Subject: Six-rotor camera drone

Hello,

We make aerial camera equipment and sell it through specialist dealers. We need a six-rotor camera drone of the 800 mm class, measured across opposite motors, for small film crews. We expect to sell 1,000 a year.

It must carry the mirrorless camera our dealers stock: 340 g with its 16 mm lens, body 110 mm wide, 59 mm high and 34 mm deep, 1/4-20 UNC thread in the base, mini HDMI at the side. A lens up to 300 g heavier must work too. The picture has to stay level while the aircraft leans 45°. The camera must look straight down, 25° up, and round and round without stopping. The lens sees 26° above its axis, and we don't want landing gear in a level picture. Parked with the power off, the camera must not touch flat ground.

Dealers also stock the battery packs: 22.2 V, 5 Ah, 138 x 50 x 60 mm, 750 g, with XT60 plugs. We want 15 minutes of hover at 720 W. Take-off mass may not pass 8 kg, and the propeller tips must stay within a 1,300 mm circle.

Crews travel by car, so the aircraft must pack down by hand, without tools. Dealers must be able to replace a crashed corner of it with hand tools.

It flies outdoors in dry weather. It should survive a landing at 2 g on one side of its gear. If a vibration mount fails, the camera must not drop on people below.

We can pay about 2,000 euros per aircraft, without camera and packs. Please tell us early if a target is at risk.

Kind regards

**Design reasoning**

**1. What the brief loads**

- Flight: 8 kg is 78 N. I want well over that in thrust, for gusts.
- Landing: 8 kg at 2 g on one leg is 157 N.
- Camera: 300 g of extra lens, at worst at the lens's front end.
- Mass budget: 2.6 kg for the bare aircraft, 0.6 kg for retracts and dampers, 1.5 kg for packs, 1.6 kg for gimbal and camera; 6.3 kg in all.

**2. The largest propeller that six motors leave room for**

Large slow propellers need the least hover power. The hubs stand 395 mm apart, so 15 in propellers (381 mm) pass with about 14 mm between tips. At 16 in (406 mm) they would overlap.

At 6.3 kg each rotor lifts 10.4 N. Ideal power is 10.4 × √(10.4 / (2 × 1.225 × 0.114)) = 63 W, or 381 W for six. The 720 W target therefore asks 53% overall efficiency. Two packs hold 222 Wh, and 15 minutes uses 180 Wh. One pack could not do it.

At the 720 W target each 41 × 14 mm outrunner takes 120 W at 4,500 rpm, so at most 0.25 N m against 0.3 N m rated. At the 1,290 W estimated below it could be 0.46 N m, so the motor must stay cool in a hover test or grow, at a cost in mass. Full thrust is estimated at 23 N each, or 137 N upright: 1.7 times the weight at 8 kg. By the 1,290 W estimate, though, the motor's 360 W gives only about 16 N each, or 1.2 times, which is too little for gusts. So full thrust must be measured too, and the motor must grow if it falls short, with the speed controller and arm plug that feed it. Direct drive needs no gearbox. Two 684 bearings carry the shaft, and a shim and clip below them take the lift.

Carbon-cloth propellers would be stiffer, but the price aim and 6,000 a year favour moulded PA6-GF30. The bore is reamed to 4.02 mm so that the 4 mm shaft centres the blade as it was balanced.

**3. Arms that plug in**

Folding arms would keep their wires, but a crashed one means opening the centre. Plug-in arms suit dealers and the car.

- A 24 mm tongue, 19.8 mm high, slides between two FR4 plates 20 mm apart. The thrust moment, 23 N × 0.28 m = 6.4 N m, goes into the plates. The electrical plug floats, so it carries none of it.
- A latch drops 2.4 mm into the tongue. A thumb knob at 162 mm radius then ties the arm to the frame below. Neither needs a tool.
- The arm is a PA6-GF30 truss, 42 mm wide at the root and 26 mm at its narrowest. A welded keel closes its spine to a box against twisting. One straight-pull mould makes all six, with drafted walls.
- The arms rise 8°. This lifts the motors 40 mm away from the picture and costs 1% of the lift.
- The speed controller sits in the pod under the motor, where the rotor's wash cools its heat spreader.

The lower plate is also the circuit board that feeds the arms, which saves a harness.

**4. Two soft stages before the camera**

Rotors shake at 75 Hz in hover. Soft mounts at the gimbal alone would leave packs and legs on the shaking side. So six silicone dampers, one under each arm, carry a frame of two 12 mm carbon rails with packs, legs and gimbal. Twelve rubber balls then carry the gimbal.

Either stage can tear. Each damper has a stem whose 7 mm screw head catches under a 6 mm hole. Each corner of the gimbal has a free-hanging pin with a 12 mm washer under a 9.5 mm hole. Dowels back up the glued gimbal joints.

The packs hang 123 mm behind the centre and the gimbal 135 mm ahead: 185 against 216 kg mm. The rotors trim the rest.

**5. Legs that lift without a strong servo**

Fixed legs would stand in the picture. A servo straight on the hinge would have to hold 157 N × 0.10 m = 16 N m on landing; a standard servo gives 1 N m rated and 2 N m peak.

Instead a 14 mm crank pulls a link on a 22 mm lever. With the leg down, the crank stands 8° past dead centre, and landing pulls it against its stop. The link sees 16 N m / 19 mm = 840 N, or 71 MPa at its eye (11.9 mm²), which 6061-T6 carries, as it yields at about 275 MPa. A skid pushed inward makes the link a column, so it has an 11 mm belly. The crank runs in its own bushes, and its block passes the load to both cross plates.

Lifting the 0.14 kg leg takes at most 0.35 N m at the crank. The leg swings 71°, to just above level.

**6. A gimbal with three equal motors**

Geared drives have backlash, which shows in the picture. Three equal direct-drive motors give 0.2 N m rated and 0.4 N m peak. With 300 g more at the lens's front:

| Axis | Needs | Case |
|---|---|---|
| Pan | 0.19 N m | aircraft leaning 45°, 91 mm offset |
| Roll | 0.05 N m | lens 16 mm off the axis |
| Tilt | 0.13 N m | 45 mm ahead |

The camera sits 46 mm ahead of the pan axis to balance the roll drive behind it. It slides in its cradle for trim.

Endless pan needs slip rings, and a capsule has eight ways. HDMI needs more, so a converter rides on the cradle and sends composite video through the rings, beside supply and bus.

**7. Processes at 1,000 a year**

- Injection moulding for arms, keels, sockets, latches, tees and propellers: the counts of two to six per aircraft help pay for tools.
- Laser-cut flat plates and bent sheet for cross plates, gimbal mount, tray and cradle: no tooling.
- Turning and milling from 6061 for motors and gimbal joints, where bores must line up.
- Circuit boards to our own design: speed controllers and power plate.
- Bought: carbon tubes, servos, gimbal motors, electronic modules, bearings and screws.

**8. Wiring**

The main path has no fuse, because a blown one would drop the aircraft. Power unit, landing gear and gimbal each have their own fuse. The XT60 plugs are the only isolator.

**Making and assembly**

1. Balance the bell with ring, magnets and shaft, then build the motor.
2. Weld the keel, fit motor and controller, set its sense of rotation, close the pod. Screw on the root cap, turned for that sense.
3. Build the centre frame on the power plate.
4. Build legs, crank blocks and servos between the cross plates; slide in the rails, then add clamps, tray and dampers.
5. Build the gimbal from pan to tilt, wiring each link as it goes on.
6. Latch in the arms, lower the centre on the dampers, tighten the knobs, hang the gimbal.
7. Strap in the packs. Fit the propellers last.

In service an arm's knob comes out, and the other five are slackened by five turns so that the centre frame can be raised 3 mm. The arm's sloping underside then clears its damper, and the latch lets it slide out. Its controller must be set for its position before the pod is closed, so spare arms come in two settings. A wrong one would cost control at take-off, so each place has a key of 1.5 mm sheet on the top plate. Its finger reaches 8 mm out over the arm's root: on the left, seen from the centre, for clockwise arms, and on the right for the others. The arm's root cap is narrow on that side and wide on the other. On an arm of the wrong sense the wide side meets the finger 5.5 mm short of the seat, where neither latch nor knob closes. Key and cap are each one part for both senses, turned over.

**Check against the brief**

- 800 mm class: met, 799 mm across the motor feet.
- 1,300 mm circle: met, about 1,168 mm.
- 8 kg: not shown yet. The pieces add up to about 7.0 kg, over my 6.3 kg budget, and 7.3 kg with the heavy lens. Larger motors and the new leg drive would eat into the 0.7 kg left, so the mass must be added up again with them.
- 15 minutes at 720 W: missed by estimate, still to be tested, and the main risk. At 7.0 kg it asks 62% efficiency. A cautious estimate is 1,290 W, which leaves about 8 minutes from the same 180 Wh. A third pack would bring only about 11 minutes, and 8.05 kg with the heavy lens. So a question to the buyer: will 8 minutes do, or may mass, motor span and propeller circle grow?
- Camera and heavier lens: to be tested. Roll and tilt stay well within rated torque, but pan needs 0.19 of its 0.2 N m before friction and trim error. These must be worked out, and the pan motor must grow if they take more than the rest.
- Level at 45° lean: met, with ±60° of roll sideways to the lens, and with 45° of upward tilt for the nose down and the camera facing forward. The converter's bracket is notched at the rear for this: at full width it would meet the yoke at about 36°, and notched it clears it by 2 mm at 45°. At that lean the front rotors show in the picture.
- Straight down, 25° up, endless turning: turning is met, with slip rings. The tilt range of 90° down and 45° up is enough while the aircraft is level, but not at every lean. With the camera facing forward, any nose-up lean takes it off straight down, and 25° up ends at 20° of nose-down lean. The range must grow both ways, with the bracket's clearance to the yoke worked out anew.
- Gear out of the picture: missed. The raised skids stand about 22° above the lens in a level view sideways, and the lens sees 26°. Seen half aft, their rear ends stand at only about 16°. The legs must swing further up until the skids pass 26° all round; the present crank and link can add only about 9° of swing, so they must change too, and the leg springs' anchor bars must move out of the knuckles' way. The packs and their leads also show in a level view aft.
- Camera off the ground: met, about 30 mm at the worst roll and tilt.
- Packing by hand: met. The arms come off without tools, but nothing else holds the centre frame to the rails, and with all six off it would lie loose on its wires. So three stubs come in the box: arm mouldings without motor and plug, sawn off 60 mm from the shoulder. Latched into every second socket and tied down by the knobs, they hold the centre frame on its dampers as the arms do.
- Dealer repair: met, with a spare arm set for its place.
- Landing at 2 g: to be tested. The skid tube is the weak spot, at about 170 MPa with both ends down and twice that on one end. The tube maker's bending strength must be set against this, and a thicker wall chosen if it is too low.
- No dropped camera: to be tested. Every damper and every corner of the gimbal has a catch.
- Dry weather: met; motors and pods are open and stand no rain.
- 2,000 euros: not costed. That must be done before release, and the buyer told if the target is at risk. Moulded propellers, one arm mould for six places, equal gimbal motors and flat laser-cut plates serve it.
- Also to be tested: motor heat in hover, full thrust, propellers at overspeed, and arm flex, estimated at 9 mm at full thrust.

The model below shows the aircraft without the three stubs, and doesn't have the legs' longer swing or the wider tilt range yet. Both hold up its release, as do the costing and the open tests, with the larger motor they may call for, and the buyer's answer.

design.py (build123d, millimetres) builds the pieces and their assembly, and ends with product, the parts list, where each made piece names the folder of its shop programs. Its other words: bodies: what moves as one, the first standing still; joins: how the copies of a body hold; joints: a tree, each at 0 in the pose drawn; stops: copies that meet at the end of a range; loops: pins that close a linkage; springs: their two ends; order: each copy with the way it comes from, and how far; show: about six seconds of the product at work; yearly: how many are made in a year; spec: the ratings, loads, sizes and flows of such a product; drives: what moves each axis; tools: tool points with their payload; balances: it walks, flies, swims or balances; harnesses: wires and cables with their ends, holds and runs, cut to length. Part 1 of 4:

FILE: design.py
"""Camera hexacopter of the 800 mm class: plug-in truss arms, damped rail frame, retracting legs, three-axis gimbal.

+x is the nose, +y the left side."""
import math
from collections import namedtuple
from functools import cache

from build123d import *


# kind: "drill", "sunk" (countersunk), "ream", "tap" (blind; depth is the thread's) or "tap through"
Hole = namedtuple("Hole", "at along d depth kind", defaults=["drill"])
PITCH = {2.5: 0.45, 3: 0.5, 4: 0.7, 12: 1}
CLEAR = {2.2: 2.5, 2.5: 2.9, 3: 3.4, 4: 4.5}
UP, DOWN, FORE, AFT, LEFT, RIGHT = (0, 0, 1), (0, 0, -1), (1, 0, 0), (-1, 0, 0), (0, 1, 0), (0, -1, 0)
CUT = Mode.SUBTRACT
DRAFT, SHUT_OFF = 0.7, 4  # of walls, and of flanks on which a mould's halves meet
BOND, TUBE_BOND = 0.1, 0.3  # play of a bonded seat: on a machined part, and on carbon tube of +-0.1
PRESS = 0.02  # the reamed seat of a dowel is so much under size, and its mate so much over
DOWEL, HOLLOW_DOWEL = (2.5, 6), (8, 6, 5)


def polar(r, angle):
    return r * math.cos(math.radians(angle)), r * math.sin(math.radians(angle))


def shifted(at, by, angle):
    return tuple(a + b for a, b in zip(at, polar(by, angle)))


def bearing(start, end):
    return math.degrees(math.atan2(end[1] - start[1], end[0] - start[0]))


def ring(r, count, first=0):
    return [polar(r, first + 360 * k / count) for k in range(count)]


def both(points):
    """An outline from its half with y > 0."""
    return [*points, *((x, -y) for x, y in reversed(points) if y)]


# Centre frame
ARM_ANGLES = range(30, 360, 60)
LAMINATE = 2
STAR_TIP, STAR_TIP_HALF, STAR_WAIST = 120, 21, 104
DECK_Z, DECK_GAP = 363.5, 20  # top of the power plate, and the room above it
TOP_Z = DECK_Z + DECK_GAP + LAMINATE
STAR_WINDOW = both([(45, 13), (86, 17)])
SPACER_R, SPACER_D = 70, 6
SOCKET_FROM = 96
SOCKET_SCREWS = [(x, y) for x in (100.5, 115.5) for y in (-15.5, 15.5)]
CONTACT_R, CONTACT_PITCH, CONTACT_W, CONTACT_H = 82, 3.5, 11.7, 5.5  # Amass MR30
MAIN_LEADS, MAIN_PITCH, THROTTLE_SOCKET = {"J7": (80, 240), "J8": (80, 120)}, 12, polar(57, 120)
OUTLETS = {"J10": ("V_PMU", 1.5, (50, 78)), "J11": ("V_GEAR", 3, (-50, 0)), "J12": ("V_GIM", 1.5, (40, -82))}  # rail, fuse, place
LATCH_OUTLINE, LATCH_T = both([(65, 5), (79, 11), (116, 11)]), 2.5
LATCH_PEG_R, LATCH_HOOK_R = 77, 106.4
HOOK_DROP, HOOK_LENGTH, HOOK_HALF, UNDERCUT = 4.5, 5.2, 4, 10
LATCH_TAB, TAB_HALF = [(114.5, 1), (121.5, 6), (121.5, 8), (120.6, 8), (110.8, 1)], 8  # turned up, for a fingertip
MAST_X, MAST_D, MAST_LENGTH = -9, 4, 109
MAST_PIN_AT = (0, 6)  # a dowel keeps the compass on its heading
MAST_PIN_HOLE = Hole((*MAST_PIN_AT, 0), UP, DOWEL[0] - PRESS, DOWEL[1] - LAMINATE, "ream")
MAST_FOOT_PROFILE = [(0, 0), (8.5, 0), (8.5, 7), (7, 8), (3.8, 24), (0, 24)]
MAST_FOOT_HOLES = [Hole((0, 0, 24), DOWN, MAST_D + 0.2, 12), Hole((0, 0, 0), UP, 3, 7, "tap")]
MAST_DISH_PROFILE = [(0, 0), (3.6, 0), (3.6, 7), (15, 10), (15, 11.5), (0, 11.5)]
MAST_DISH_HOLES = [Hole((0, 0, 0), UP, MAST_D + 0.2, 8)]
PUCK_D, PUCK_H, PUCK_OUTLET, PUCK_ANGLE = 54, 10, (31, 0, 5.5), 25

# Arm: x runs out along its flat underside, from the shoulder
DIHEDRAL, ARM_LENGTH = 8, 284
LEVEL = Plane(Rot(0, DIHEDRAL, 0))  # the centre frame's plane, as the arm sees it
UPRIGHT = Plane(LEVEL.location * Plane.XZ.location)
TONGUE_LENGTH, TONGUE_HALF, TONGUE_H, ROOT_H = 24, 10, 19.8, 21.8
TONGUE_LEAD, CATCH_X = 1.5, LATCH_HOOK_R - STAR_TIP - 0.45
# The plug floats between ribs that take the push of mating, so that the plates alone carry the arm
PLUG_FLOAT, PLUG_WAIST, PLUG_PAD = 0.4, (5, 3.4, 1.2), (9, 10, 3)  # waist: place, length, depth
PLUG_ROOM = CONTACT_W / 2 + PLUG_FLOAT
# x, half width, height of the side rails, half width and height of the spine
ARM_ROWS = [(-2, 21, 23, 12, 24), (24, 20.5, 19, 12, 20), (56, 18.5, 12.5, 9, 13.8), (100, 15, 8, 5.2, 12),
            (150, 13.5, 7, 5.2, 12), (228, 13, 7, 5.2, 12), (246, 15.5, 8, 5.2, 12), (266, 23, 8.5, 5.2, 11.6)]
# x, half width and height of the wire way under the spine; its walls carry on those of the tongue
WIREWAY_ROWS = [(0, PLUG_ROOM, 17.6), (6, PLUG_ROOM, 17.4), (21, 8.8, 16), (34, 11, 14.5), (52, 11, 11.3), (80, 3.5, 10.3), (100, 3.5, 9.6),
                (258, 3.5, 8.6)]
ROOT_POCKET = [(3, 10.2), (32, 13), (23, 18.2), (3, 18.5)]
KEEL_X, KEEL_T, KEEL_TONGUE = (3, 251.5), 1.2, 0.5  # welded under the wire way, it makes the spine a closed box
TRUSS_FROM, TRUSS_PITCH, TRUSS_BAYS, TRUSS_RIB, RAIL_WALL, SPINE_WALL = 34, 11, 20, 2.8, 2, 1.8
NECK_POCKET = [(247, 13.9), (252.6, 7.4), (256.6, 17.4)]
WIREWAY_R, POCKET_R = 1.2, 0.6  # where their walls meet the roof
KNOB_X, KNOB_SEAT_Z, KNOB_BOSS = 43.3, 2.9, 9.4
KNOB_FLOOR = 1.5  # plastic under the bolt's head
ARM_TIE_X = 61  # white ties mark the two rear arms
ROOT_SCREWS = [(6.5, -13.5), (6.5, 13.5), (17.5, 0)]
ROOT_HOLES = [Hole(tuple(LEVEL.from_local_coords((x, y, ROOT_H))), tuple(-LEVEL.z_dir), 1.8, 6.3) for x, y in ROOT_SCREWS]
# A key on the top plate reaches over the arm's root, where the cap is narrow. On an arm of the wrong sense the cap's wide side meets it
ROOT_CAP, SHEET_T = [(2.5, 16.4), (11, 16.4), (22, 8), (22, -8), (11, -20), (2.5, -20)], 1
ARM_KEY, KEY_T = [(97, 12), (118.5, 12), (118.5, 17.2), (128, 17.2), (128, 20.4), (97, 20.4)], 1.5
POD_R, POD_H, POD_ROOF = 32, 12, 2.5
POD_RIBS, POD_RIB = 40, (5, 1.4, 0.5)
POD_LUGS, LUG_D = ring(30.4, 4, 45), 6.4
COVER_H, COVER_WALL, VENT_R, VENT_SPOKE = 3, 1.5, 26, 9
ESC_D, ESC_T, ESC_Z, ESC_NOTCH = 56, 1.6, 1.25, 7.2
GAP_PAD_T = 2  # the cover squeezes it to 1.75
ESC_SEATS, PHASE_R, PHASE_ANGLES = ring(28.6, 3), 15, (-90, 0, 90)
PHASE_LEADS = [polar(PHASE_R, angle) for angle in PHASE_ANGLES]
INLET_X, INLET_HOLES = -21, [(-4, 2.1), (0, 1), (4, 2.1)]  # y and size of the arm leads' holes

# Rotor motor 4114: z = 0 is the top of the pod
MOTOR_SCREWS = ring(12.5, 4, 45)  # M3 on the usual 25 mm circle
BASE_T, TUBE_D, TUBE_TOP = 5, 13, 23.5
BEARING_684, BEARING_625 = (4, 9, 4), (5, 16, 5)
SEAT_684, SEAT_625 = (outside / 2 - 0.005 for _, outside, _ in (BEARING_684, BEARING_625))  # radii, N7
BASE_PROFILE = [(19, 0), (20, 1), (20, BASE_T), (8, BASE_T), (8, 8), (TUBE_D / 2 - 0.02, 8), (TUBE_D / 2 - 0.02, 23), (6, TUBE_TOP)]
BASE_BORE = [(4.8, TUBE_TOP), (SEAT_684, 23.2), (SEAT_684, 19.5), (3.9, 19.5), (3.9, 4), (SEAT_684, 4), (SEAT_684, 0.3), (4.8, 0)]
BASE_HOLES = ([Hole((x, y, 0), UP, 3, BASE_T, "tap through") for x, y in MOTOR_SCREWS]
              + [Hole((x, y, 0), UP, 7, BASE_T) for x, y in ring(14.5, 4)])
STATOR_D, STACK_Z, STACK_H, SLOTS, POLES, AIR_GAP, COIL_END = 41, 8, 14, 24, 22, 0.25, 1.7
BELL_D, FLUX_BORE, FLUX_Z, PROP_Z = 46.5, 44.5, (6, 26.5), 32
BELL_PROFILE = [(0, TUBE_TOP), (2.75, TUBE_TOP), (2.75, 24.5), (22.1, 24.5), (FLUX_BORE / 2 + 0.04, 24.8), (FLUX_BORE / 2 + 0.04, 26.5),
                (BELL_D / 2, 26.5), (BELL_D / 2, 27.5), (10, 31), (10, PROP_Z), (0, PROP_Z)]
BELL_WINDOW, BELL_WINDOWS = both([(10.8, 4), (18.9, 8.6), (21, 0)]), (6, 30)  # how many, and the first one's angle
PROP_SCREWS = [(-6, 0), (6, 0)]  # M3 at the usual 12 mm
BELL_BORE = Hole((0, 0, TUBE_TOP), UP, 3.97, PROP_Z - TUBE_TOP, "ream")
BELL_HOLES = [Hole((x, y, PROP_Z), DOWN, 3, 7.5, "tap through") for x, y in PROP_SCREWS]
SHAFT_D, SHAFT_Z, SHIM_T, CLIP_GROOVE = 4, (-2.4, 38.5), 0.5, (3.2, -1.3, -0.6)  # groove for DIN 6799 3.2
HUB_D, HUB_T, CAP_BORE, CAP_T = 22, 4.5, SHAFT_D + 0.1, 2.5
HUB_BORE = SHAFT_D + 0.02  # reamed, so that the shaft centres the propeller as it was balanced
CAP_PROFILE = [(0, 0), (11.5, 0), (11.5, 1), (10.8, 2), (9.6, CAP_T), (0, CAP_T)]
CAP_HOLES = [Hole((0, 0, CAP_T), DOWN, CAP_BORE, CAP_T), *(Hole((x, y, CAP_T), DOWN, CLEAR[3], CAP_T, "sunk") for x, y in PROP_SCREWS)]

# Propeller 15 x 5 in, 11 N at 4500 rpm and 23 N at full throttle. Rows: radius, chord, thickness
PROP_R, PROP_PITCH = 190.5, 127
BLADE_ROWS = [(0, 17, 4), (16, 18, 4), (32, 26, 3.7), (48, 35, 3.3), (64, 38, 3), (95, 35, 2.5), (127, 30, 2.1), (159, 23, 1.7),
              (175, 19, 1.5), (PROP_R, 11, 1.2)]
BLADE_SECTION = [(0, 0), (0.02, 0.42), (0.1, 0.8), (0.3, 1), (0.55, 0.82), (0.8, 0.42), (1, 0)]  # shares of chord and thickness, from the nose
BLADE_GIRTH = (0.025, 0.1, 0.3, 0.55, 0.8, 1)  # the same points behind the nose, as shares of the way along the skin
BLADE_CAMBER = 0.05
BLADE_EDGE = 0.5  # the trailing edge, blunt enough to fill
BLADE_ANGLES = (-62, -10, 67, -59, -2, 54)

# Rail frame
RAIL_D, RAIL_Y, RAIL_Z, RAIL_LENGTH = 12, 77.5, 327, 464
STRETCH = 0.3  # rubber caps are so much under their tube
RAIL_CAP_PROFILE = [(0, 0), ((RAIL_D - STRETCH) / 2, 0), ((RAIL_D - STRETCH) / 2, -10), (6.7, -10), (6.7, 1), (5.7, 2), (0, 2)]
DAMPER_R, SEAT_H = 162, 12
DAMPER_X, DAMPER_Y = polar(DAMPER_R, 30)
SEAT_Z = RAIL_Z + SEAT_H
FOOT_T, DAMPER_H, DAMPER_D, POST_H = 2.5, 10, 18.5, 15
# The post's stem passes freely through rubber and foot; should the rubber tear, its screw's head catches under the foot
STEM_D, STEM_WAY, CATCH_SCREW = 4, 6, (2.5, 6, 7)  # thread, length, head
STUD_D, FOOT_STUD, FOOT_RELIEF = 12, 5, (10.7, -1.5, 0)
FOOT_PROFILE = [(5.4, -FOOT_STUD), (STUD_D / 2, 0.6 - FOOT_STUD), (STUD_D / 2, 0), (12, 0), (12, 2), (11.5, FOOT_T)]
FOOT_BORE = [(STEM_WAY / 2, FOOT_T), (STEM_WAY / 2, 1), (4.5, 1), (4.5, -FOOT_STUD)]
STEM_Z = -DAMPER_H - FOOT_T - 0.5
POST_PROFILE = [(0, STEM_Z), (STEM_D / 2, STEM_Z), (STEM_D / 2, 0), (8, 0), (8, 3), (11, 6), (11, POST_H - 1.2), (6, POST_H), (0, POST_H)]
POST_HOLES = [Hole((0, 0, POST_H), DOWN, 4, 10.8, "tap"), Hole((0, 0, STEM_Z), UP, 2.5, 7, "tap")]
CLAMP_LENGTH, CLAMP_SLIT, FRAME_HALF = 28, 1.6, 18
CLAMP_PINCH = (0, -3.8, -11.5)
CLAMP_HOLES = [Hole(CLAMP_PINCH, LEFT, CLEAR[3], 3), Hole((0, 0.8, CLAMP_PINCH[2]), LEFT, 3, 5, "tap through")]
DAMPER_CLAMP_HOLES = [*CLAMP_HOLES, Hole((0, DAMPER_Y - RAIL_Y, SEAT_H), DOWN, STUD_D, FOOT_STUD + 1.1, "tap")]
CLAMP_PORTS = [(-8, 7.5), (8, 7.5)]
FRAME_CLAMP_HOLES = CLAMP_HOLES + [Hole((s * FRAME_HALF, y, z), (-s, 0, 0), 3, 7, "tap") for s in (1, -1) for y, z in CLAMP_PORTS]
OUTRIGGER_W, OUTRIGGER_H, OUTRIGGER_PORTS = 20, 12, [(-6, -6), (6, -6)]
OUTRIGGER_HOLES = ([Hole((0, 0, 0), DOWN, STUD_D, OUTRIGGER_H, "tap through")]
                   + [Hole((s * FRAME_HALF, y, z), (-s, 0, 0), 3, 7, "tap") for s in (1, -1) for y, z in OUTRIGGER_PORTS])
RING_T, RING_WALL, SLIT, HANGER_DROP = 7.5, 2.5, 2.2, 23
EAR_TOP, EAR_BOTTOM = 4, -6
HANGER_PINCH = (0, -11.6, EAR_TOP)
HANGER_HOLES = [Hole(HANGER_PINCH, DOWN, CLEAR[3], 3), Hole((0, HANGER_PINCH[1], -SLIT / 2), DOWN, 3, 4.9, "tap through"),
                Hole((0, 0, -HANGER_DROP), UP, 3, 8, "tap")]
PLATE_T, TRAY_T = 2, 1.5
SHELF_TOP = RAIL_Z - HANGER_DROP  # of the tray and of the gimbal bars
TRAY_HANGERS, STRAPS, STRAP_W = (-218, -83), (-162, -121), 24
PACK, PACK_X = (138, 50, 60), -123  # 6S 5 Ah
GRIP = (8, 92, 1)  # rubber strips between tray and packs
PACK_Z = SHELF_TOP - TRAY_T - GRIP[2]
LIP_X, LIP_Y, LIP_DROP = PACK[0] / 2 + GRIP[2], (20, 38), 9  # the packs' end stops, faced with rubber
LIP_PAD = (7, LIP_Y[1] - LIP_Y[0], GRIP[2])

# Legs: z runs up the strut, from the hinge
STRUT_D, SKID_D, SKID_LENGTH, PAD_D = 22, 12, 432, 20
LEG_SPLAY, LEG_LENGTH, LEG_HINGE_Y = 21.5, 277, 118
LEG_HINGE = (LEG_HINGE_Y, PAD_D / 2 + polar(LEG_LENGTH, LEG_SPLAY)[0])
PAD_PROFILE = [(0, 0), ((SKID_D - STRETCH) / 2, 0), ((SKID_D - STRETCH) / 2, -24), (8, -24), (8, -19), (PAD_D / 2, -16), (PAD_D / 2, 4), (0, 4)]
STRUT_TOP, TEE_FLOOR, TEE_H, TEE_HALF, TEE_WALL, TEE_SLIT, TEE_PINCH = -12, 10, 32, 20, 2.2, 1.4, (-16.5, 27)
SLEEVE_D, SLEEVE_Z, KNUCKLE_HALF, KNUCKLE_TOP = 27, (-34, -9), 16.8, 7.5
STRUT_SCREW = Hole((0, SLEEVE_D / 2, -18), RIGHT, 3, 2.5, "tap through")
PIN_D, BUSH_D, BUSH_L, BUSH_FLANGE = 8, 10, 6, (14, 1)
SPIGOT_D, SPIGOT_END = 6, FRAME_HALF + PLATE_T - 0.2  # hinge pins and crank blocks stand in reamed holes of both plates
LEVER, LEVER_T, LEVER_FACE, CRANK, CRANK_SWEEP = 22, 6, 2, 14, 154
# A skid that is pushed inward makes a column of the link, so it has a belly; its necks clear the knuckle
LINK_T, LINK_BELLY, LINK_NECK = 3, 11, (16, 5)  # neck: length, width
SHOULDER, LEVER_THREAD = (5, LINK_T + 0.5), 4  # of the link's screw
KNUCKLE_HOLES = [Hole((KNUCKLE_HALF, 0, 0), AFT, BUSH_D, 2 * KNUCKLE_HALF, "ream"),
                 Hole((LEVER_FACE, -LEVER, 0), AFT, LEVER_THREAD, LEVER_T, "tap through"), STRUT_SCREW]
BAR_HOLES = [Hole((0, 0, s * FRAME_HALF), (0, 0, -s), 3, 7, "tap") for s in (1, -1)]
SPIGOT = [(SPIGOT_D / 2 - 0.3, SPIGOT_END), (SPIGOT_D / 2 - 0.02, SPIGOT_END - 0.3), (SPIGOT_D / 2 - 0.02, FRAME_HALF)]
PIN_PROFILE = both([(0, SPIGOT_END), *SPIGOT, (PIN_D / 2 - 0.3, FRAME_HALF), (PIN_D / 2, FRAME_HALF - 0.6)])
PIN_HOLES = [Hole((0, 0, s * SPIGOT_END), (0, 0, -s), 4, 9, "tap") for s in (1, -1)]
ANCHOR_PROFILE, ANCHOR_GROOVE = both([(0, FRAME_HALF), (3.6, FRAME_HALF), (4, FRAME_HALF - 0.4)]), (5, -1, 1)
ANCHOR = (LEG_HINGE[0] + 14, LEG_HINGE[1] + 23)
COLLAR_Z, COLLAR_PINCH = -132, (0, -17.5, EAR_TOP)
COLLAR_HOLES = [Hole(COLLAR_PINCH, DOWN, CLEAR[3], 3), Hole((0, COLLAR_PINCH[1], -SLIT / 2), DOWN, 3, 4.9, "tap through")]
SPRING_D, SPRING_WIRE, SPRING_COIL = 7, 0.7, 56  # the coil is 25 long with the leg up
SERVO_AXIS, SERVO_CASE, SPLINE_X = (42, 305), (40, 20), 8.1
SERVO_ENDS, NUT_BAR = (-34, 14), (7, 18, 4)
SERVO_LUGS = [(y, z) for y in SERVO_ENDS for z in (-5, 5)]  # standard servo, 48 x 10
NUT_BAR_HOLES = [Hole((0, y, NUT_BAR[2]), DOWN, 3, NUT_BAR[2], "tap through") for _, y in SERVO_LUGS[:2]]
# With the leg down the crank stands past its dead centre and the link lies on a stop. The crank turns in bushes of its own,
# so landing loads go through its block into both plates; the servo's slotted horn only turns it
OVER_CENTRE, LINK_EYE, STOP_PIN, CRANK_PIN = 8, 9, (4, 26), (4, 12)
LEVER_TIP = shifted(LEG_HINGE, -LEVER, LEG_SPLAY)
CRANK_ANGLE = bearing(LEVER_TIP, SERVO_AXIS) + OVER_CENTRE
CRANK_TIP = shifted(SERVO_AXIS, CRANK, CRANK_ANGLE)
LINK_ANGLE, LINK_LENGTH = bearing(LEVER_TIP, CRANK_TIP), math.dist(LEVER_TIP, CRANK_TIP)
# Block and crank: z runs along the servo's axis
LINK_STOP, BLOCK_BAR = shifted(polar(CRANK, CRANK_ANGLE), (LINK_EYE + STOP_PIN[0]) / 2, CRANK_ANGLE + 90), (-19, 17)
BLOCK_TOP, BAR_D, BUSH_ROOM = -4.1, 10, 15
CRANK_WEB, CRANK_END, CRANK_GROOVE = (-3, LEVER_FACE), -21.5, (6, -19.9, -19.1)  # groove for DIN 6799 6
CRANK_HOLES = [Hole((CRANK, 0, CRANK_WEB[1]), DOWN, CRANK_PIN[0] - PRESS, CRANK_WEB[1] - CRANK_WEB[0], "ream")]
BLOCK_HOLES = ([Hole((*at, BLOCK_TOP), DOWN, d, BLOCK_TOP + FRAME_HALF, kind)
                for at, d, kind in (((0, 0), BUSH_D, "ream"), (LINK_STOP, STOP_PIN[0] - PRESS, "ream"), ((-10.5, 7.5), 7, "drill"))]
               + [hole._replace(at=(*BLOCK_BAR, hole.at[2])) for hole in PIN_HOLES])
LINK_HOLES = [Hole((x, 0, LINK_T), DOWN, d + 0.03, LINK_T, "ream") for x, d in ((0, SHOULDER[0]), (LINK_LENGTH, CRANK_PIN[0]))]
CROSS_HALF = [(172, SEAT_Z), (172, 325), (142, 292), (128, 256), (109, 256), (94, 290)]
CROSS_WINDOWS = [[(95, 332), (147, 332), (147, 314), (126, 296), (95, 296)], [(64, 297), (88, 297), (88, 313), (64, 313)]]
CROSS_PORT = (0, 327)
PIVOTS = [LEG_HINGE, (SERVO_AXIS[0] + BLOCK_BAR[0], SERVO_AXIS[1] + BLOCK_BAR[1])]
CROSS_HOLES = [Hole((s * y, z, PLATE_T), DOWN, SPIGOT_D, PLATE_T, "ream") for s in (1, -1) for y, z in PIVOTS]
FRAME_SCREWS = [(RAIL_Y + y, RAIL_Z + z) for y, z in CLAMP_PORTS] + [(DAMPER_R + y, SEAT_Z + z) for y, z in OUTRIGGER_PORTS] + [ANCHOR]

# Gimbal: x runs along the lens, from the point where roll and tilt axes cross.
# That point lies ahead of the pan axis, so that the camera balances the roll drive behind it
MOUNT_X, MOUNT_HANGER, MOUNT_PAD, MOUNT_PAD_R, MOUNT_HALF, BALL_H = 135, 58, 70, 22, 72, 14
GIMBAL_AT, AHEAD, PAN_POSE, ROLL_POSE, TILT_POSE = (MOUNT_X, 0, 147), 46, 82, 45, 55
MOUNT_Z = SHELF_TOP - PLATE_T - BALL_H  # top of the gimbal plate
PADS = [(MOUNT_PAD, RAIL_Y), (MOUNT_PAD, -RAIL_Y)]
BALLS = [shifted(pad, 14, angle) for pad in PADS for angle in (-80, 0, 80)]
BALL_NECK, TIES = 8, (116, 153)
DROP_PIN, DROP_WAY, DROP_WASHER = (6, 3, 20), 9.5, (12, 3.2, 1)  # hangs free in each pad, and catches the plate if its balls let go
GM_D, GM_H, GM_BORE, GM_ROOM = 40, 26, 8.6, 43  # gimbal motor
GM_REGISTER, GM_PILOT = (GM_D + 0.1, 1.5), (14, 1.4)  # the recesses that centre its stator and its rotor
STATOR_SCREWS, ROTOR_SCREWS, GM_LEAD = ring(10, 4, 45), ring(15, 4, 45), (15, 0)
WEB, BACK = 2, -12  # a housing's z = 0 is the motor's seat
SEAT_HOLES = [Hole((0, 0, -WEB), UP, GM_BORE, WEB), Hole((*GM_LEAD, -WEB), UP, 6, WEB),
              *(Hole((x, y, -WEB), UP, CLEAR[2.5], WEB) for x, y in STATOR_SCREWS)]
HOUSING_R, HOUSING_HALF, NECK_HALF = 23.5, 17.5, 10
PAN_FACE, ROLL_FACE, TILT_FACE, IDLER_FACE = 127, -119, -46, 82
PAN_DEPTH, PAN_FLANGE_SCREWS = 12, ring(27.5, 4, 45)
PAN_PROFILE = [(0, -WEB), (22.5, -WEB), (HOUSING_R, -1), (HOUSING_R, 8), (31, 8), (31, PAN_DEPTH)]
PAN_BORE = [(22, PAN_DEPTH), (GM_ROOM / 2, 11.5), (GM_ROOM / 2, 3), (GM_REGISTER[0] / 2, GM_REGISTER[1]), (GM_REGISTER[0] / 2, 0), (0, 0)]
PAN_HOLES = [Hole((x, y, PAN_DEPTH), DOWN, 2.5, 4, "tap through") for x, y in PAN_FLANGE_SCREWS]
# A dowel clocks each joint from the pan arm to the tilt housing, and holds the bonded ones should their glue fail
TIGHT, SLIDING, DOWEL_IN = DOWEL[0] - PRESS, DOWEL[0] + PRESS, 3.5
ROLL_POST_Z, POST_Z, POST_PINS, POST_SEAT, TUBE_WALL = 9, (27, PAN_FACE - 8), (34, PAN_FACE - 18), STRUT_D - 0.2, 1
POST_X, PAN_ARM_T, PAN_BOSS, PAN_WAY = AHEAD + ROLL_FACE - GM_H + ROLL_POST_Z, 10, 28, 6
GIMBAL_POST_HOLES = [Hole((-POST_SEAT / 2, 0, z), FORE, d, 2.5, "ream") for z, d in zip(POST_PINS, (HOLLOW_DOWEL[0] + PRESS, SLIDING))]
LID, LID_SCREWS = both([(POST_X - 7, 11.5), (-22, 11.5)]), [(x, y) for x in (POST_X + 14, -30) for y in (-7.5, 7.5)]
PAN_ARM_HOLES = ([Hole((x, y, 0), DOWN, 2.5, 6, "tap") for x, y in LID_SCREWS] + [Hole((POST_X, 0, -PAN_WAY), DOWN, 7, 2)]
                 + [h for x, y in ROTOR_SCREWS for h in (Hole((x, y, -PAN_ARM_T), UP, 5.5, 7.5), Hole((x, y, 0), DOWN, CLEAR[2.5], 2.5))])
SLEEVE_PIN = Hole((POST_X - SLEEVE_D / 2, 0, POST_PINS[1] - PAN_FACE), FORE, TIGHT, 3, "ream")
ROLL_TOP, ROLL_BEVEL, ROLL_FRONT, ROLL_WAY, ROLL_PORT_FLOOR = 42, 4.5, GM_H - 2, -5, 33
POST_BARE = (ROLL_TOP + 0.5, PAN_FACE - PAN_BOSS - 0.5)
ROLL_PORT, TILT_PORT = [(1, -10.5), (9, -10.5), (9, -6), (1, -6)], [(42, 3), (45.5, 3), (45.5, 12), (42, 12)]
ROLL_COVER_SCREWS = [(x, y) for x in (-13.5, 13.5) for y in (24, ROLL_TOP - 7)]
ROLL_HOLES = ([Hole((x, y, BACK), UP, 2.5, 5.5, "tap") for x, y in ROLL_COVER_SCREWS]
              + [Hole((0, POST_PINS[0], ROLL_WAY), UP, HOLLOW_DOWEL[0] - PRESS, 4.5, "ream")])
COVER_T, DOME_D, DOME_H, DOME_ROOT_R = 1.5, 24, 17, 0.8
BEAM_X, BEAM_D, SIDE_T, SIDE_GAP, PLUG_T = -105, 20, 8, 2, 10
TILT_TOP, TILT_FRONT = 54, GM_H - SIDE_GAP - SIDE_T
TILT_SCREWS, TILT_PINS = [(x, y) for x in (-13.5, 13.5) for y in (24, TILT_TOP - 4.5)], [(-13.5, 37), (13.5, 37)]
TILT_BACK_HOLES = [Hole((x, y, BACK), UP, 2.5, 5.5, "tap") for x, y in TILT_SCREWS]
TILT_FRONT_HOLES = [*(Hole((x, y, TILT_FRONT), DOWN, 2.5, 7.5, "tap") for x, y in TILT_SCREWS),
                    *(Hole((x, y, TILT_FRONT), DOWN, TIGHT, DOWEL_IN, "ream") for x, y in TILT_PINS)]
BEAM_Y = (TILT_FACE - SIDE_GAP + PLUG_T, IDLER_FACE + SIDE_GAP - PLUG_T)
PLUG_SEAT, PLUG_IN, PLUG_PIN_Z, PLUG_PILOT, PLUG_CIRCLE = 18.3, 14, -5, 8, 6.6
BEAM_HOLES = [Hole((-BEAM_D / 2, 0, 0), FORE, HOLLOW_DOWEL[0] + PRESS, 2.5, "ream"),
              *(Hole((BEAM_D / 2, 0, z), AFT, SLIDING, 2, "ream") for z in (BEAM_Y[0] - PLUG_PIN_Z, BEAM_Y[1] + PLUG_PIN_Z))]
HUB_AXIS, HUB_W, HUB_HALF, HUB_FLANGE, HUB_SPLIT, CAP_LUG = BEAM_X - ROLL_FACE, 34, 7.5, 2.5, 1, 7.5
CAP_SCREWS = [(0, -14), (0, 14)]
HUB_HOLES = [Hole((0, 0, GM_PILOT[1]), UP, HOLLOW_DOWEL[0] - PRESS, 4, "ream"), *(Hole((x, y, 0), UP, CLEAR[2.5], HUB_FLANGE) for x, y in ROTOR_SCREWS)]
SADDLE_HOLES = [Hole((x, y, HUB_AXIS - HUB_SPLIT / 2), DOWN, 2.5, 6, "tap") for x, y in CAP_SCREWS]
HUB_CAP_HOLES = [Hole((x, y, CAP_LUG), DOWN, CLEAR[2.5], CAP_LUG - HUB_SPLIT / 2) for x, y in CAP_SCREWS]
PLUG_SPIGOT = (PLUG_SEAT - BOND) / 2
PLUG_PROFILE = [(8.5, -PLUG_IN), (PLUG_SPIGOT, 1 - PLUG_IN), (PLUG_SPIGOT, 0), (BEAM_D / 2, 0), (BEAM_D / 2, PLUG_T),
                (PLUG_PILOT / 2 - 0.02, PLUG_T), (PLUG_PILOT / 2 - 0.02, PLUG_T + 1.7), (PLUG_PILOT / 2 - 0.3, PLUG_T + 2)]
PLUG_BORE = [(3, PLUG_T + 2), (3, 4.4 - PLUG_IN), (7, 2 - PLUG_IN), (7, -PLUG_IN)]  # a funnel for the leads
PLUG_SCREWS = (-PLUG_CIRCLE, PLUG_CIRCLE)
PLUG_HOLES = [*(Hole((x, 0, PLUG_T), DOWN, 2.5, 5, "tap") for x in PLUG_SCREWS),
              Hole((0, PLUG_CIRCLE, PLUG_T), DOWN, TIGHT, DOWEL_IN, "ream"), Hole((0, -PLUG_SPIGOT, PLUG_PIN_Z), LEFT, TIGHT, 6.5, "ream")]
SIDE_WAY, IDLER_LIP = 3, 1  # floor of the wire way, shoulder of the bearing
SIDE_RECESS, HEAD_ROOM, IDLER_NOSE = 1.5, 2, 11.5
SIDE_HOLES = [Hole((0, -BEAM_X, SIDE_T), DOWN, PLUG_PILOT, SIDE_T, "ream"), Hole((0, PLUG_CIRCLE - BEAM_X, SIDE_T), DOWN, SLIDING, SIDE_T, "ream"),
              *(Hole((x, -BEAM_X, SIDE_T), DOWN, CLEAR[2.5], SIDE_T) for x in PLUG_SCREWS)]
MOTOR_SIDE_HOLES = [*SIDE_HOLES, *(Hole((x, y, SIDE_T), DOWN, CLEAR[2.5], SIDE_T) for x, y in TILT_SCREWS),
                    *(Hole((x, y, SIDE_T), DOWN, SLIDING, SIDE_T, "ream") for x, y in TILT_PINS)]
MOTOR_SIDE_BORES = [Hole((x, y, 0), UP, 5.2, HEAD_ROOM) for x, y in TILT_SCREWS]
IDLER_PROFILE = [(0, 0), (2.2, 0), (2.5, 0.5), (2.5, 8), (3.5, 8), (3.5, 9.5), (0, 9.5)]
IDLER_HOLES = [Hole((0, 0, 0), UP, 2.5, 4.5, "tap")]
CRADLE_T, CRADLE_HALF, CRADLE_FLOOR, CHEEK_TOP, BRIDGE_T, BRIDGE_HALF, BRIDGE_TOP = 2.5, 18, -30, 32, 2.5, 10, 48
BRIDGE_SCREWS, BRIDGE_FOOT, BRIDGE_KNEE, CHEEK_R = [(-5, 27.5), (5, 27.5)], 23.5, 36, 8
# The video converter tilts with the camera, on a bracket that steps over the idler arm
BRACKET_T, BRACKET_FACE, BRACKET_STEP, BRACKET_END = 1.5, IDLER_FACE + SIDE_GAP + SIDE_T + 3, 22, -34
CONVERTER, CONVERTER_AT = (32, 52, 11), (-6, -20)
CAMERA_X, CAMERA_Y, CAMERA_H, LENS_Y = (-18, 16), (-52, 58), 59, TILT_FACE + 62  # the camera's y = 0 is its lens
CAMERA_TRIM = -5  # its place in the cradle's slot
HDMI_Z, HDMI_PLUG, HDMI_NOSE = -12, (14, 3, 14), (3.2, 6.5, 11.2)  # HDMI type C
RIBBON_MOUTH = (HDMI_PLUG[0] / 2, CAMERA_Y[1] + HDMI_PLUG[1] / 2, HDMI_Z)
RIBBON_PORT = (CONVERTER[0] / 2, CONVERTER_AT[1] - HDMI_Z, CONVERTER[2] / 2)

# Bought modules: size, the middle of the underside, and sockets
Module = namedtuple("Module", "size at ports")
Port = namedtuple("Port", "out offset pins series", defaults=["JST GH"])
SERIES = {"JST GH": (1.25, 1.6, 4.5, 3.2), "JST XH": (2.5, 2.6, 6, 5.2), "Dupont": (2.54, 0.3, 2.8, 6.2)}  # pitch, extra width, height, depth
MODULES = {
    "Flight controller": Module((52, 38, 15), (-96, 4, TOP_Z), dict(throttle=(FORE, 10, 8), hub=(FORE, -2, 4), radio=(FORE, -12, 3),
                                                                    lamp=(RIGHT, 0, 4), gear=(AFT, -10, 3), telemetry=(AFT, 4, 4),
                                                                    power=(LEFT, -14, 4))),
    "Receiver": Module((50, 27, 15), (98, 8, TOP_Z), dict(bus=(AFT, 0, 3))),
    "Bus hub": Module((22, 16, 7), (24, -19, TOP_Z), dict(main=(AFT, 0, 4), gps=(LEFT, 0, 4), gimbal=(FORE, 0, 4), imu=(RIGHT, 0, 4))),
    "Inertial unit": Module((40, 30, 16), (18, 0, DECK_Z), dict(hub=(RIGHT, -6, 4), power=(LEFT, 14, 4))),
    "Power unit": Module((34, 24, 10), (32, 54, DECK_Z), dict(bus=(AFT, 5, 4), controller=(AFT, -4, 4), supply=(FORE, 0, 2, "JST XH"))),
    "Gear controller": Module((10, 38, 24), (-FRAME_HALF - PLATE_T - 5, 46.5, 320),
                              dict(signal=(AFT, -13.5, 3), supply=(AFT, -5, 2, "JST XH"), right=(AFT, 4, 3, "Dupont"), left=(AFT, 13, 3, "Dupont"))),
    "Gimbal controller": Module((58, 36, 15), (130, 18 - MOUNT_HALF, MOUNT_Z),
                                dict(bus=(AFT, 8, 4), supply=(AFT, -9, 2, "JST XH"), head=(FORE, 8, 6), video=(FORE, -8, 3), pan=(LEFT, -12, 6))),
    "Video transmitter": Module((50, 36, 12), (134, 18 - MOUNT_HALF, MOUNT_Z + 15), dict(video=(FORE, -8, 3))),
    "Telemetry radio": Module((42, 26, 13), (-205, 0, SHELF_TOP), dict(bus=(FORE, 0, 4))),
}


# Features that the pieces share; each works on the piece being built

def block(x, y, z, mode=Mode.ADD):
    with Locations((sum(x) / 2, sum(y) / 2, sum(z) / 2)):
        Box(abs(x[1] - x[0]), abs(y[1] - y[0]), abs(z[1] - z[0]), mode=mode)


def rod(d, z0, z1, at=((0, 0),), on=Plane.XY, draft=0, mode=Mode.ADD):
    """Round bosses or bores, d across at z0; with draft they narrow toward z1."""
    height = abs(z1 - z0)
    radii = [d / 2, d / 2 - height * math.tan(math.radians(draft))][::1 if z1 > z0 else -1]
    with Locations(*(on.location * Pos(x, y, (z0 + z1) / 2) for x, y in at)):
        if draft:
            Cone(*radii, height, mode=mode)
        else:
            Cylinder(d / 2, height, mode=mode)


def outline(points, radius=0):
    """A polygon with rounded corners."""
    clockwise = sum(a[0] * b[1] - a[1] * b[0] for a, b in zip(points, [*points[1:], points[0]])) < 0
    with BuildSketch() as shape:
        Polygon(*(points[::-1] if clockwise else points), align=None)
        if radius:
            fillet(shape.vertices(), radius)
    return shape.sketch


def tangent_outline(circles):
    """A band round circles (centre, radius), which are listed anticlockwise."""
    corners = []
    for (a, r), (b, s) in zip(circles, [*circles[1:], circles[0]]):
        side = bearing(a, b) - math.degrees(math.acos((r - s) / math.dist(a, b)))
        corners += [shifted(a, r, side), shifted(b, s, side)]
    with BuildSketch() as shape:
        Polygon(*corners, align=None)
        for centre, radius in circles:
            with Locations(centre):
                Circle(radius)
    return shape.sketch


def prism(sketch, z0, z1, on=Plane.XY, draft=0, mode=Mode.ADD):
    extrude(on.offset(z0) * sketch, amount=z1 - z0, taper=draft, mode=mode)


def turned(profile, at=(0, 0, 0), mode=Mode.ADD):
    revolve(Pos(at) * (Plane.XZ * outline(profile)), Axis(at, UP), mode=mode)


def groove(d, z0, z1):
    turned([(d / 2, z0), (d, z0), (d, z1), (d / 2, z1)], mode=CUT)


def drilled(holes):
    for hole in holes:
        face = Plane(hole.at, z_dir=hole.along)
        rod(hole.d, 0, hole.depth, on=face, mode=CUT)
        if hole.kind == "tap":
            rod(hole.d - PITCH[hole.d], 0, hole.depth + 3 * PITCH[hole.d], on=face, mode=CUT)
        if hole.kind == "ream":
            rod(round(hole.d - 0.2, 1), 0, hole.depth + 0.9, on=face, mode=CUT)
        if hole.kind == "sunk":
            rod(2 * hole.d, 0, hole.d / 2, on=face, draft=45, mode=CUT)


def between(rows, x):
    """The row of a table at x."""
    a, b = next((a, b) for a, b in zip(rows, rows[1:]) if x <= b[0] + 1e-6)
    return [u + (v - u) * (x - a[0]) / (b[0] - a[0]) for u, v in zip(a, b)]


def at_each_arm(points):
    return [tuple(Vector(x, y).rotate(Axis.Z, angle))[:2] for angle in ARM_ANGLES for x, y in points]


# Arms

def truss_windows():
    """Three-cornered windows on both sides of the spine, pointing in and out by turns."""
    def inner(x):
        return between(WIREWAY_ROWS, x)[1] + SPINE_WALL

    def outer(x):
        return between(ARM_ROWS, x)[1] - RAIL_WALL

    tip = 0.6
    foot = TRUSS_PITCH - TRUSS_RIB - tip
    with BuildSketch() as windows:
        for bay in range(TRUSS_BAYS):
            x = TRUSS_FROM + bay * TRUSS_PITCH
            base, apex = (inner, outer) if bay % 2 else (outer, inner)
            corners = [(x - foot, base(x - foot)), (x + foot, base(x + foot)), (x + tip, apex(x)), (x - tip, apex(x))]
            for side in (1, -1):
                add(outline([(u, side * v) for u, v in corners], 0.6))
    return windows.sketch


def wireway_section(half, height):
    roof = half - height * math.tan(math.radians(1))
    with BuildSketch() as section:
        Polygon((-half, 0), (half, 0), (roof, height), (-roof, height), align=None)
        fillet(section.vertices().group_by(Axis.Y)[-1], WIREWAY_R)
    return section.sketch


def arm_pocket(plan, depth):
    with BuildPart() as pocket:
        prism(plan, 0, depth, draft=DRAFT)
        fillet(pocket.edges().group_by(Axis.Z)[-1], POCKET_R)
    return pocket.part


@cache
def arm_rooms():
    """What is open under the arm: the plug's pocket, the latch's window, the wire way and the pod, less their bosses."""
    lugs = [(ARM_LENGTH + x, y) for x, y in POD_LUGS]
    lip = (CATCH_X, TONGUE_H)
    knee = shifted(lip, -4, 90 - UNDERCUT)
    catch = [shifted(knee, -18, 91 + DIHEDRAL), knee, lip, (CATCH_X + 7, TONGUE_H), (CATCH_X + 7.5, TONGUE_H - 2.5), (4, TONGUE_H - 2.5), (4, -2)]
    rib = LEVEL.from_local_coords((PLUG_WAIST[0] - TONGUE_LENGTH, 0, CONTACT_H / 2)).X
    with BuildPart() as rooms:
        prism(outline(catch), -TONGUE_HALF, TONGUE_HALF, on=UPRIGHT)
        prism(outline(both([(-TONGUE_LENGTH - 0.3, TONGUE_HALF), (0, TONGUE_HALF)])), -1, CONTACT_H + PLUG_PAD[2], on=LEVEL)
        prism(outline(both([(-TONGUE_LENGTH - 1, PLUG_ROOM), (5, PLUG_ROOM)])), -1, TONGUE_H, on=LEVEL, draft=DRAFT, mode=Mode.INTERSECT)
        with BuildSketch() as ribs:
            with Locations((rib, PLUG_ROOM), (rib, -PLUG_ROOM)):
                RectangleRounded(2, 2 * PLUG_WAIST[2] + 0.2, 0.4)
        prism(ribs.sketch, 13, 0, draft=DRAFT, mode=CUT)
        loft([Plane.YZ.offset(x) * wireway_section(w, h) for x, w, h in WIREWAY_ROWS], ruled=True)
        turned([(0, 0), (POD_R - 2, 0), (POD_R - 2.2, 8.2), (POD_R - 3.5, POD_H - POD_ROOF), (0, POD_H - POD_ROOF)], (ARM_LENGTH, 0, 0))
        for side in (1, -1):
            add(arm_pocket(outline([(x, side * y) for x, y in ROOT_POCKET], 1.2), 16.2))
            add(arm_pocket(outline([(x, side * y) for x, y in NECK_POCKET], 0.8), 6.3))
        rod(LUG_D + 0.3, POD_H, 0, lugs, draft=DRAFT, mode=CUT)
        rod(4.5, POD_H, ESC_Z + ESC_T, [(ARM_LENGTH + x, y) for x, y in ESC_SEATS], draft=DRAFT, mode=CUT)
        rod(5.4, 24, 10.5, [hole.at[:2] for hole in ROOT_HOLES], draft=DRAFT, mode=CUT)
        prism(knob_slot(KNOB_BOSS), 20, -4, draft=DRAFT, mode=CUT)
    return rooms.part


def knob_slot(width):
    """The knob's screw stands upright in the rising arm, so its hole is a slot."""
    with BuildSketch() as slot:
        with Locations((KNOB_X, 0)):
            SlotCenterToCenter(2.8, width)
    return slot.sketch


def pod():
    """The motor's seat, with a round shoulder and a ring of fine ribs."""
    with BuildPart() as cup:
        rod(2 * POD_R, 0, POD_H, draft=1.2)
        fillet(cup.edges().group_by(Axis.Z)[-1], 3.5)
        with Locations((0, 0, POD_H)), PolarLocations(24.5, POD_RIBS):
            Box(*POD_RIB, align=(Align.CENTER, Align.CENTER, Align.MIN))
    return cup.part


@cache
def make_arm(as_moulded=False):
    lugs = [(ARM_LENGTH + x, y) for x, y in POD_LUGS]
    lean = math.tan(math.radians(1))
    with BuildPart() as arm:
        loft([Plane.YZ.offset(x) * outline([(-w, 0), (w, 0), (w - h * lean, h), (s, top), (-s, top), (h * lean - w, h)])
              for x, w, h, s, top in ARM_ROWS], ruled=True)
        rod(17, 10, 20, [(KNOB_X + 1.3, 0)], draft=DRAFT)  # the knob's seat
        prism(outline(both([(-10, 30), (53, 30)])), ROOT_H, 40, on=LEVEL, mode=CUT)
        prism(outline(both([(-10, 30), (0, 30)])), -5, 30, on=LEVEL, mode=CUT)  # shoulder
        tongue = both([(-TONGUE_LENGTH, TONGUE_HALF - 1), (2 - TONGUE_LENGTH, TONGUE_HALF), (1, TONGUE_HALF)])
        prism(outline(tongue), 0, TONGUE_H, on=LEVEL, draft=DRAFT)
        for z in (0, TONGUE_H):  # lead-in
            prism(outline([shifted((-TONGUE_LENGTH, z), TONGUE_LEAD, 90 * k) for k in range(4)]), -15, 15, on=UPRIGHT, mode=CUT)
        block((-5, 10), (-30, 30), (-5, 0), CUT)
        add(Pos(ARM_LENGTH, 0, 0) * pod())
        rod(LUG_D, 0, 10.5, lugs, draft=DRAFT)
        add(arm_rooms(), mode=CUT)
        with BuildPart(mode=Mode.PRIVATE) as foot:  # stands on the damper
            prism(knob_slot(8.6), 1, -4, draft=DRAFT)
            split(bisect_by=LEVEL.offset(KNOB_SEAT_Z))
        add(foot.part)
        prism(truss_windows(), 20, -1, draft=0.6, mode=CUT)
        prism(knob_slot(4.8), 20, -5, draft=DRAFT, mode=CUT)
        prism(outline(both([(-18.2, 7), (-14.8, 7)]), 0.8), 24, 13.4, draft=DRAFT, mode=CUT)  # cores out the tip
        rod(10, 8, POD_H, [(ARM_LENGTH, 0)], mode=CUT)
        rod(CLEAR[3], 8, POD_H, [(ARM_LENGTH + x, y) for x, y in MOTOR_SCREWS], mode=CUT)
        rod(6, 8, POD_H, [(ARM_LENGTH + x, y) for x, y in PHASE_LEADS], mode=CUT)
        rod(1.9, 0, 7.2, lugs, draft=0.6, mode=CUT)
        if not as_moulded:
            drilled(ROOT_HOLES)
    return arm.part


def make_keel():
    rows = [between(WIREWAY_ROWS, x)[:2] for x in (KEEL_X[0], *(row[0] for row in WIREWAY_ROWS[1:-1]), KEEL_X[1])]
    with BuildPart() as keel:
        prism(outline(both([(KEEL_X[0], ROOT_POCKET[0][1]), *((x, w + SPINE_WALL) for x, w in rows[3:])]), 1.5), 0, -KEEL_T, draft=3)
        prism(outline(both([(x, w - 0.02) for x, w in rows])), 0, KEEL_TONGUE, draft=3)
        prism(knob_slot(KNOB_BOSS - 0.3), -KEEL_T, KEEL_TONGUE, mode=CUT)
    return keel.part


def make_pod_cover():
    floor = COVER_WALL - COVER_H
    with BuildPart() as cover:
        turned([(0, -COVER_H), (POD_R - 1.5, -COVER_H), (POD_R - 0.1, floor), (POD_R, 0), (POD_R - 2, 0), (POD_R - 2.6, floor), (0, floor)])
        rod(LUG_D, 0, -COVER_H, POD_LUGS, draft=2)
        rod(CLEAR[2.2], -COVER_H, 0, POD_LUGS, mode=CUT)
        with BuildSketch() as vents:  # they bare the spreader to the rotor's wash
            Circle(VENT_R)
            Rectangle(2 * POD_R, VENT_SPOKE, mode=CUT)
            Rectangle(VENT_SPOKE, 2 * POD_R, mode=CUT)
            with Locations((INLET_X - 2, 0)):
                Rectangle(14, 21, mode=CUT)
            fillet(vents.vertices(), 1.2)
        extrude(amount=-COVER_H, mode=CUT)
    return cover.part


def pod_disc(lead_holes=False):
    """The outline of board, pad and spreader, keyed by the pod's lugs."""
    with BuildSketch() as disc:
        Circle(ESC_D / 2)
        with Locations(*POD_LUGS):
            Circle(ESC_NOTCH / 2, mode=CUT)
        if lead_holes:
            with Locations(*PHASE_LEADS):
                Circle(3.5, mode=CUT)
            with Locations((INLET_X, 0)):
                SlotOverall(16, 7, rotation=90, mode=CUT)
    return disc.sketch


def make_speed_controller():
    with BuildPart() as board:
        extrude(pod_disc(), ESC_T)
        rod(1.6, 0, ESC_T, PHASE_LEADS, mode=CUT)
        drilled(Hole((INLET_X, y, 0), UP, d, ESC_T) for y, d in INLET_HOLES)
    return board.part


def make_heat_spreader():
    with BuildPart() as spreader:
        extrude(pod_disc(lead_holes=True), SHEET_T)
    return spreader.part


def make_thermal_pad():
    with BuildPart() as pad:
        extrude(pod_disc(lead_holes=True), GAP_PAD_T)
    return pad.part

def make_root_cap():
    with BuildPart() as cap:
        extrude(outline(ROOT_CAP, 1), SHEET_T)
        rod(CLEAR[2.2], 0, SHEET_T, ROOT_SCREWS, mode=CUT)
    return cap.part


def make_knob():
    with BuildPart() as knob:
        rod(15, 0, 6, draft=3)
        loft([Plane.XY.offset(6) * outline(both([(-6.8, 1.8), (6.8, 1.8)]), 1), Plane.XY.offset(16) * outline(both([(-6, 1.2), (-1, 1.2)]), 1)])
        add(Pos(0, 0, KNOB_FLOOR) * make_knob_bolt(), mode=CUT)
    return knob.part


# Rotor motors and propellers

def make_motor_base():
    with BuildPart() as base:
        turned(BASE_PROFILE + BASE_BORE)
        drilled(BASE_HOLES)
    return base.part


def make_stator():
    with BuildPart() as stator:
        with BuildSketch(Plane.XY.offset(STACK_Z)):
            Circle(12.5)
            with PolarLocations(16, SLOTS):
                Rectangle(8, 1.6)
            with PolarLocations(STATOR_D / 2 - 0.5, SLOTS):
                Rectangle(0.8, 4)
            Circle(TUBE_D / 2, mode=CUT)
        extrude(amount=STACK_H)
        with Locations((0, 0, STACK_Z + STACK_H / 2)), PolarLocations(16, SLOTS):  # coils
            Box(6, 3, STACK_H + 2 * COIL_END)
    return stator.part


def make_bell():
    with BuildPart() as bell:
        turned(BELL_PROFILE)
        window = outline(BELL_WINDOW, 2.7)
        with BuildSketch(Plane.XY.offset(TUBE_TOP)):
            with PolarLocations(0, *BELL_WINDOWS):
                add(window)
        extrude(amount=PROP_Z, mode=CUT)
        drilled([BELL_BORE, *BELL_HOLES])
    return bell.part


def make_flux_ring():
    with BuildPart() as flux:
        rod(BELL_D, *FLUX_Z)
        rod(FLUX_BORE, *FLUX_Z, mode=CUT)
    return flux.part


def make_magnet_ring():
    with BuildPart() as magnets:
        with BuildSketch(Plane.XY.offset(STACK_Z)):
            Circle((FLUX_BORE - BOND) / 2)
            Circle(STATOR_D / 2 + AIR_GAP, mode=CUT)
            with PolarLocations(STATOR_D / 2, POLES):
                Rectangle(2, 1.2, mode=CUT)
        extrude(amount=STACK_H)
    return magnets.part


def make_motor_shaft():
    with BuildPart() as shaft:
        rod(SHAFT_D, *SHAFT_Z)
        chamfer(shaft.edges().filter_by(GeomType.CIRCLE), 0.3)
        groove(*CLIP_GROOVE)
    return shaft.part


def blade_stations(hand):
    """One blade: x, and from the nose aft its mean line with the thickness (y, z, t). Hand 1 turns anticlockwise."""
    for k in range(25):
        x, chord, thickness = between(BLADE_ROWS, max(3, PROP_R * k / 24))
        angle = math.degrees(math.atan2(PROP_PITCH, 2 * math.pi * max(x, 56))) * min(1, x / 48) ** 1.5
        camber = BLADE_CAMBER * chord * min(1, x / 64) ** 2
        y, z = polar(chord, angle)
        yield x, [(hand * y * (0.5 - u), HUB_T / 2 + z * (0.5 - u) + 4 * camber * u * (1 - u), share * thickness + BLADE_EDGE * u ** 3)
                  for u, share in BLADE_SECTION]


def make_propeller(hand):
    girth = [*(-share for share in reversed(BLADE_GIRTH)), 0, *BLADE_GIRTH]
    with BuildPart() as blade:
        for x, mean in blade_stations(hand):
            aerofoil = [Vector(y, z + t / 2) for y, z, t in mean[::-1]] + [Vector(y, z - t / 2) for y, z, t in mean[1:]]
            skin = Edge.make_spline(aerofoil, parameters=girth)
            with BuildSketch(Plane.YZ.offset(x)):
                with BuildLine():
                    add(skin)
                    Line(skin @ 1, skin @ 0)
                make_face()
        loft()
    with BuildPart() as propeller:
        rod(HUB_D, HUB_T / 2, HUB_T, draft=8)
        rod(HUB_D, HUB_T / 2, 0, draft=8)
        with PolarLocations(0, 2):
            add(blade.part)
        rod(HUB_BORE, 0, HUB_T, mode=CUT)
        rod(CLEAR[3], 0, HUB_T, PROP_SCREWS, mode=CUT)
    return propeller.part


def make_propeller_cw():
    return make_propeller(-1)


def make_propeller_ccw():
    return make_propeller(1)


def make_propeller_cap():
    with BuildPart() as cap:
        turned(CAP_PROFILE)
        drilled(CAP_HOLES)
    return cap.part


# Centre frame

def star():
    """Both centre plates: six points, with the holes for sockets and spacers."""
    point = [polar(STAR_WAIST + 3, -17), (STAR_TIP, -STAR_TIP_HALF), (STAR_TIP, STAR_TIP_HALF), polar(STAR_WAIST + 3, 17)]
    with BuildSketch() as plate:
        Polygon(*at_each_arm(point), align=None)
        fillet([v for v in plate.vertices() if math.hypot(v.X, v.Y) < STAR_TIP], 20)
        fillet([v for v in plate.vertices() if math.hypot(v.X, v.Y) > STAR_TIP], 1.5)
        with Locations(*at_each_arm([*SOCKET_SCREWS, (SPACER_R, 0)])):
            Circle(CLEAR[3] / 2, mode=CUT)
    return plate.sketch


def make_power_plate():
    with BuildPart() as board:
        extrude(star(), LAMINATE)
        rod(1.9, 0, LAMINATE, at_each_arm([(CONTACT_R, k * CONTACT_PITCH) for k in (-1, 0, 1)]), mode=CUT)
        rod(8, 0, LAMINATE, [(MAST_X, 0)], mode=CUT)  # a key's way to the mast screw
        for r, angle in MAIN_LEADS.values():
            rod(3.6, 0, LAMINATE, [(r, MAIN_PITCH / 2), (r, -MAIN_PITCH / 2)], on=Plane(Rot(0, 0, angle)), mode=CUT)
    return board.part


def make_top_plate():
    window = outline(STAR_WINDOW, 5)
    with BuildPart() as plate:
        extrude(star(), LAMINATE)
        with BuildSketch():
            with PolarLocations(0, 6):
                add(window)
            with PolarLocations(LATCH_HOOK_R + HOOK_LENGTH / 2 - 0.2, 6, ARM_ANGLES[0]):
                RectangleRounded(HOOK_LENGTH + 2, 2 * HOOK_HALF + 2.4, 1.6)
        extrude(amount=LAMINATE, mode=CUT)
        rod(CLEAR[3], 0, LAMINATE, [*at_each_arm([(LATCH_PEG_R, 0)]), (MAST_X, 0)], mode=CUT)
        rod(DOWEL[0] + 0.1, 0, LAMINATE, [(MAST_X, MAST_PIN_AT[1])], mode=CUT)
    return plate.part


def make_arm_key():
    """It lies on the top plate, under two of a socket's screws."""
    with BuildPart() as key:
        extrude(outline(ARM_KEY, 0.5), KEY_T)
        rod(CLEAR[3], 0, KEY_T, SOCKET_SCREWS[1::2], mode=CUT)
    return key.part


def make_socket():
    """Two cheeks that guide an arm's tongue, joined by a bridge over the contacts; z = 0 is halfway between the plates."""
    half, inner = DECK_GAP / 2, TONGUE_HALF + 0.1
    with BuildPart() as socket:
        for side in (1, -1):
            cheek = [(SOCKET_FROM, inner), (STAR_TIP - 1, inner), (STAR_TIP, inner + 0.6), (STAR_TIP, STAR_TIP_HALF - 1), (SOCKET_FROM, STAR_TIP_HALF - 1)]
            core = [(104, 12.4), (112, 12.4), (112, 17.7), (104, 17.7)]
            for end in (half, -half):
                prism(outline([(x, side * y) for x, y in cheek]), 0, end, draft=DRAFT)
                prism(outline([(x, side * y) for x, y in core], 1), end, 0, draft=DRAFT, mode=CUT)
        prism(outline(both([(SOCKET_FROM - 2.8, 14), (SOCKET_FROM - 0.3, 14)])), 0, half, draft=DRAFT)
        for side in (1, -1):
            prism(outline([(SOCKET_FROM + x, side * y) for x, y in ((-2, 11), (1, 11), (1, 14), (-2, 14))]), 0, half, draft=DRAFT)
        for end in (half, -half):
            rod(2.5, end, 0, SOCKET_SCREWS, draft=0.6, mode=CUT)
    return socket.part


def latch_rib(points, half):
    """An outline in the xz plane, drawn out to both sides; it narrows away from the latch's underside."""
    lean = math.tan(math.radians(SHUT_OFF))
    return Solid.make_loft([Wire.make_polygon([(x, side * (half - abs(z) * lean), z) for x, z in points]) for side in (1, -1)], ruled=True)


def make_latch():
    """A leaf on the top plate. The tongue lifts its hook by the ramp, the undercut keeps it down under a pull, and a finger lifts it by the tab."""
    tip = LATCH_HOOK_R - HOOK_DROP * math.tan(math.radians(UNDERCUT))
    hook = [(LATCH_HOOK_R, 0), (tip, -HOOK_DROP), (tip + 1.4, -HOOK_DROP), (LATCH_HOOK_R + HOOK_LENGTH, -1.8), (LATCH_HOOK_R + HOOK_LENGTH, 0)]
    with BuildPart() as latch:
        extrude(outline(LATCH_OUTLINE, 3), LATCH_T)
        prism(outline(both([(83, 5.2), (LATCH_HOOK_R, 5.2)]), 1.2), 0, LATCH_T, mode=CUT)
        add(latch_rib(LATCH_TAB, TAB_HALF))
        add(latch_rib(hook, HOOK_HALF))
        rod(3.2, 0, -1.8, [(LATCH_PEG_R, 0)], draft=2)
        rod(CLEAR[3], 0, LATCH_T, [(SPACER_R, 0)], mode=CUT)
    return latch.part


def make_mast_foot():
    with BuildPart() as foot:
        turned(MAST_FOOT_PROFILE)
        drilled([*MAST_FOOT_HOLES, MAST_PIN_HOLE])
    return foot.part


def make_mast_dish():
    with BuildPart() as dish:
        turned(MAST_DISH_PROFILE)
        drilled(MAST_DISH_HOLES)
    return dish.part


# Rail frame

def make_damper():
    end = DAMPER_D / 2 - 2.5
    with BuildPart() as damper:
        with BuildSketch(Plane.XZ):
            with BuildLine():
                Polyline((end, 0), (STEM_WAY / 2, 0), (STEM_WAY / 2, DAMPER_H), (end, DAMPER_H))
                ThreePointArc((end, DAMPER_H), (DAMPER_D / 2, DAMPER_H / 2), (end, 0))
            make_face()
        revolve(axis=Axis.Z)
    return damper.part


def make_damper_foot():
    with BuildPart() as foot:
        turned(FOOT_PROFILE + FOOT_BORE)
        groove(*FOOT_RELIEF)
    return foot.part


def make_damper_post():
    with BuildPart() as post:
        turned(POST_PROFILE)
        drilled(POST_HOLES)
    return post.part
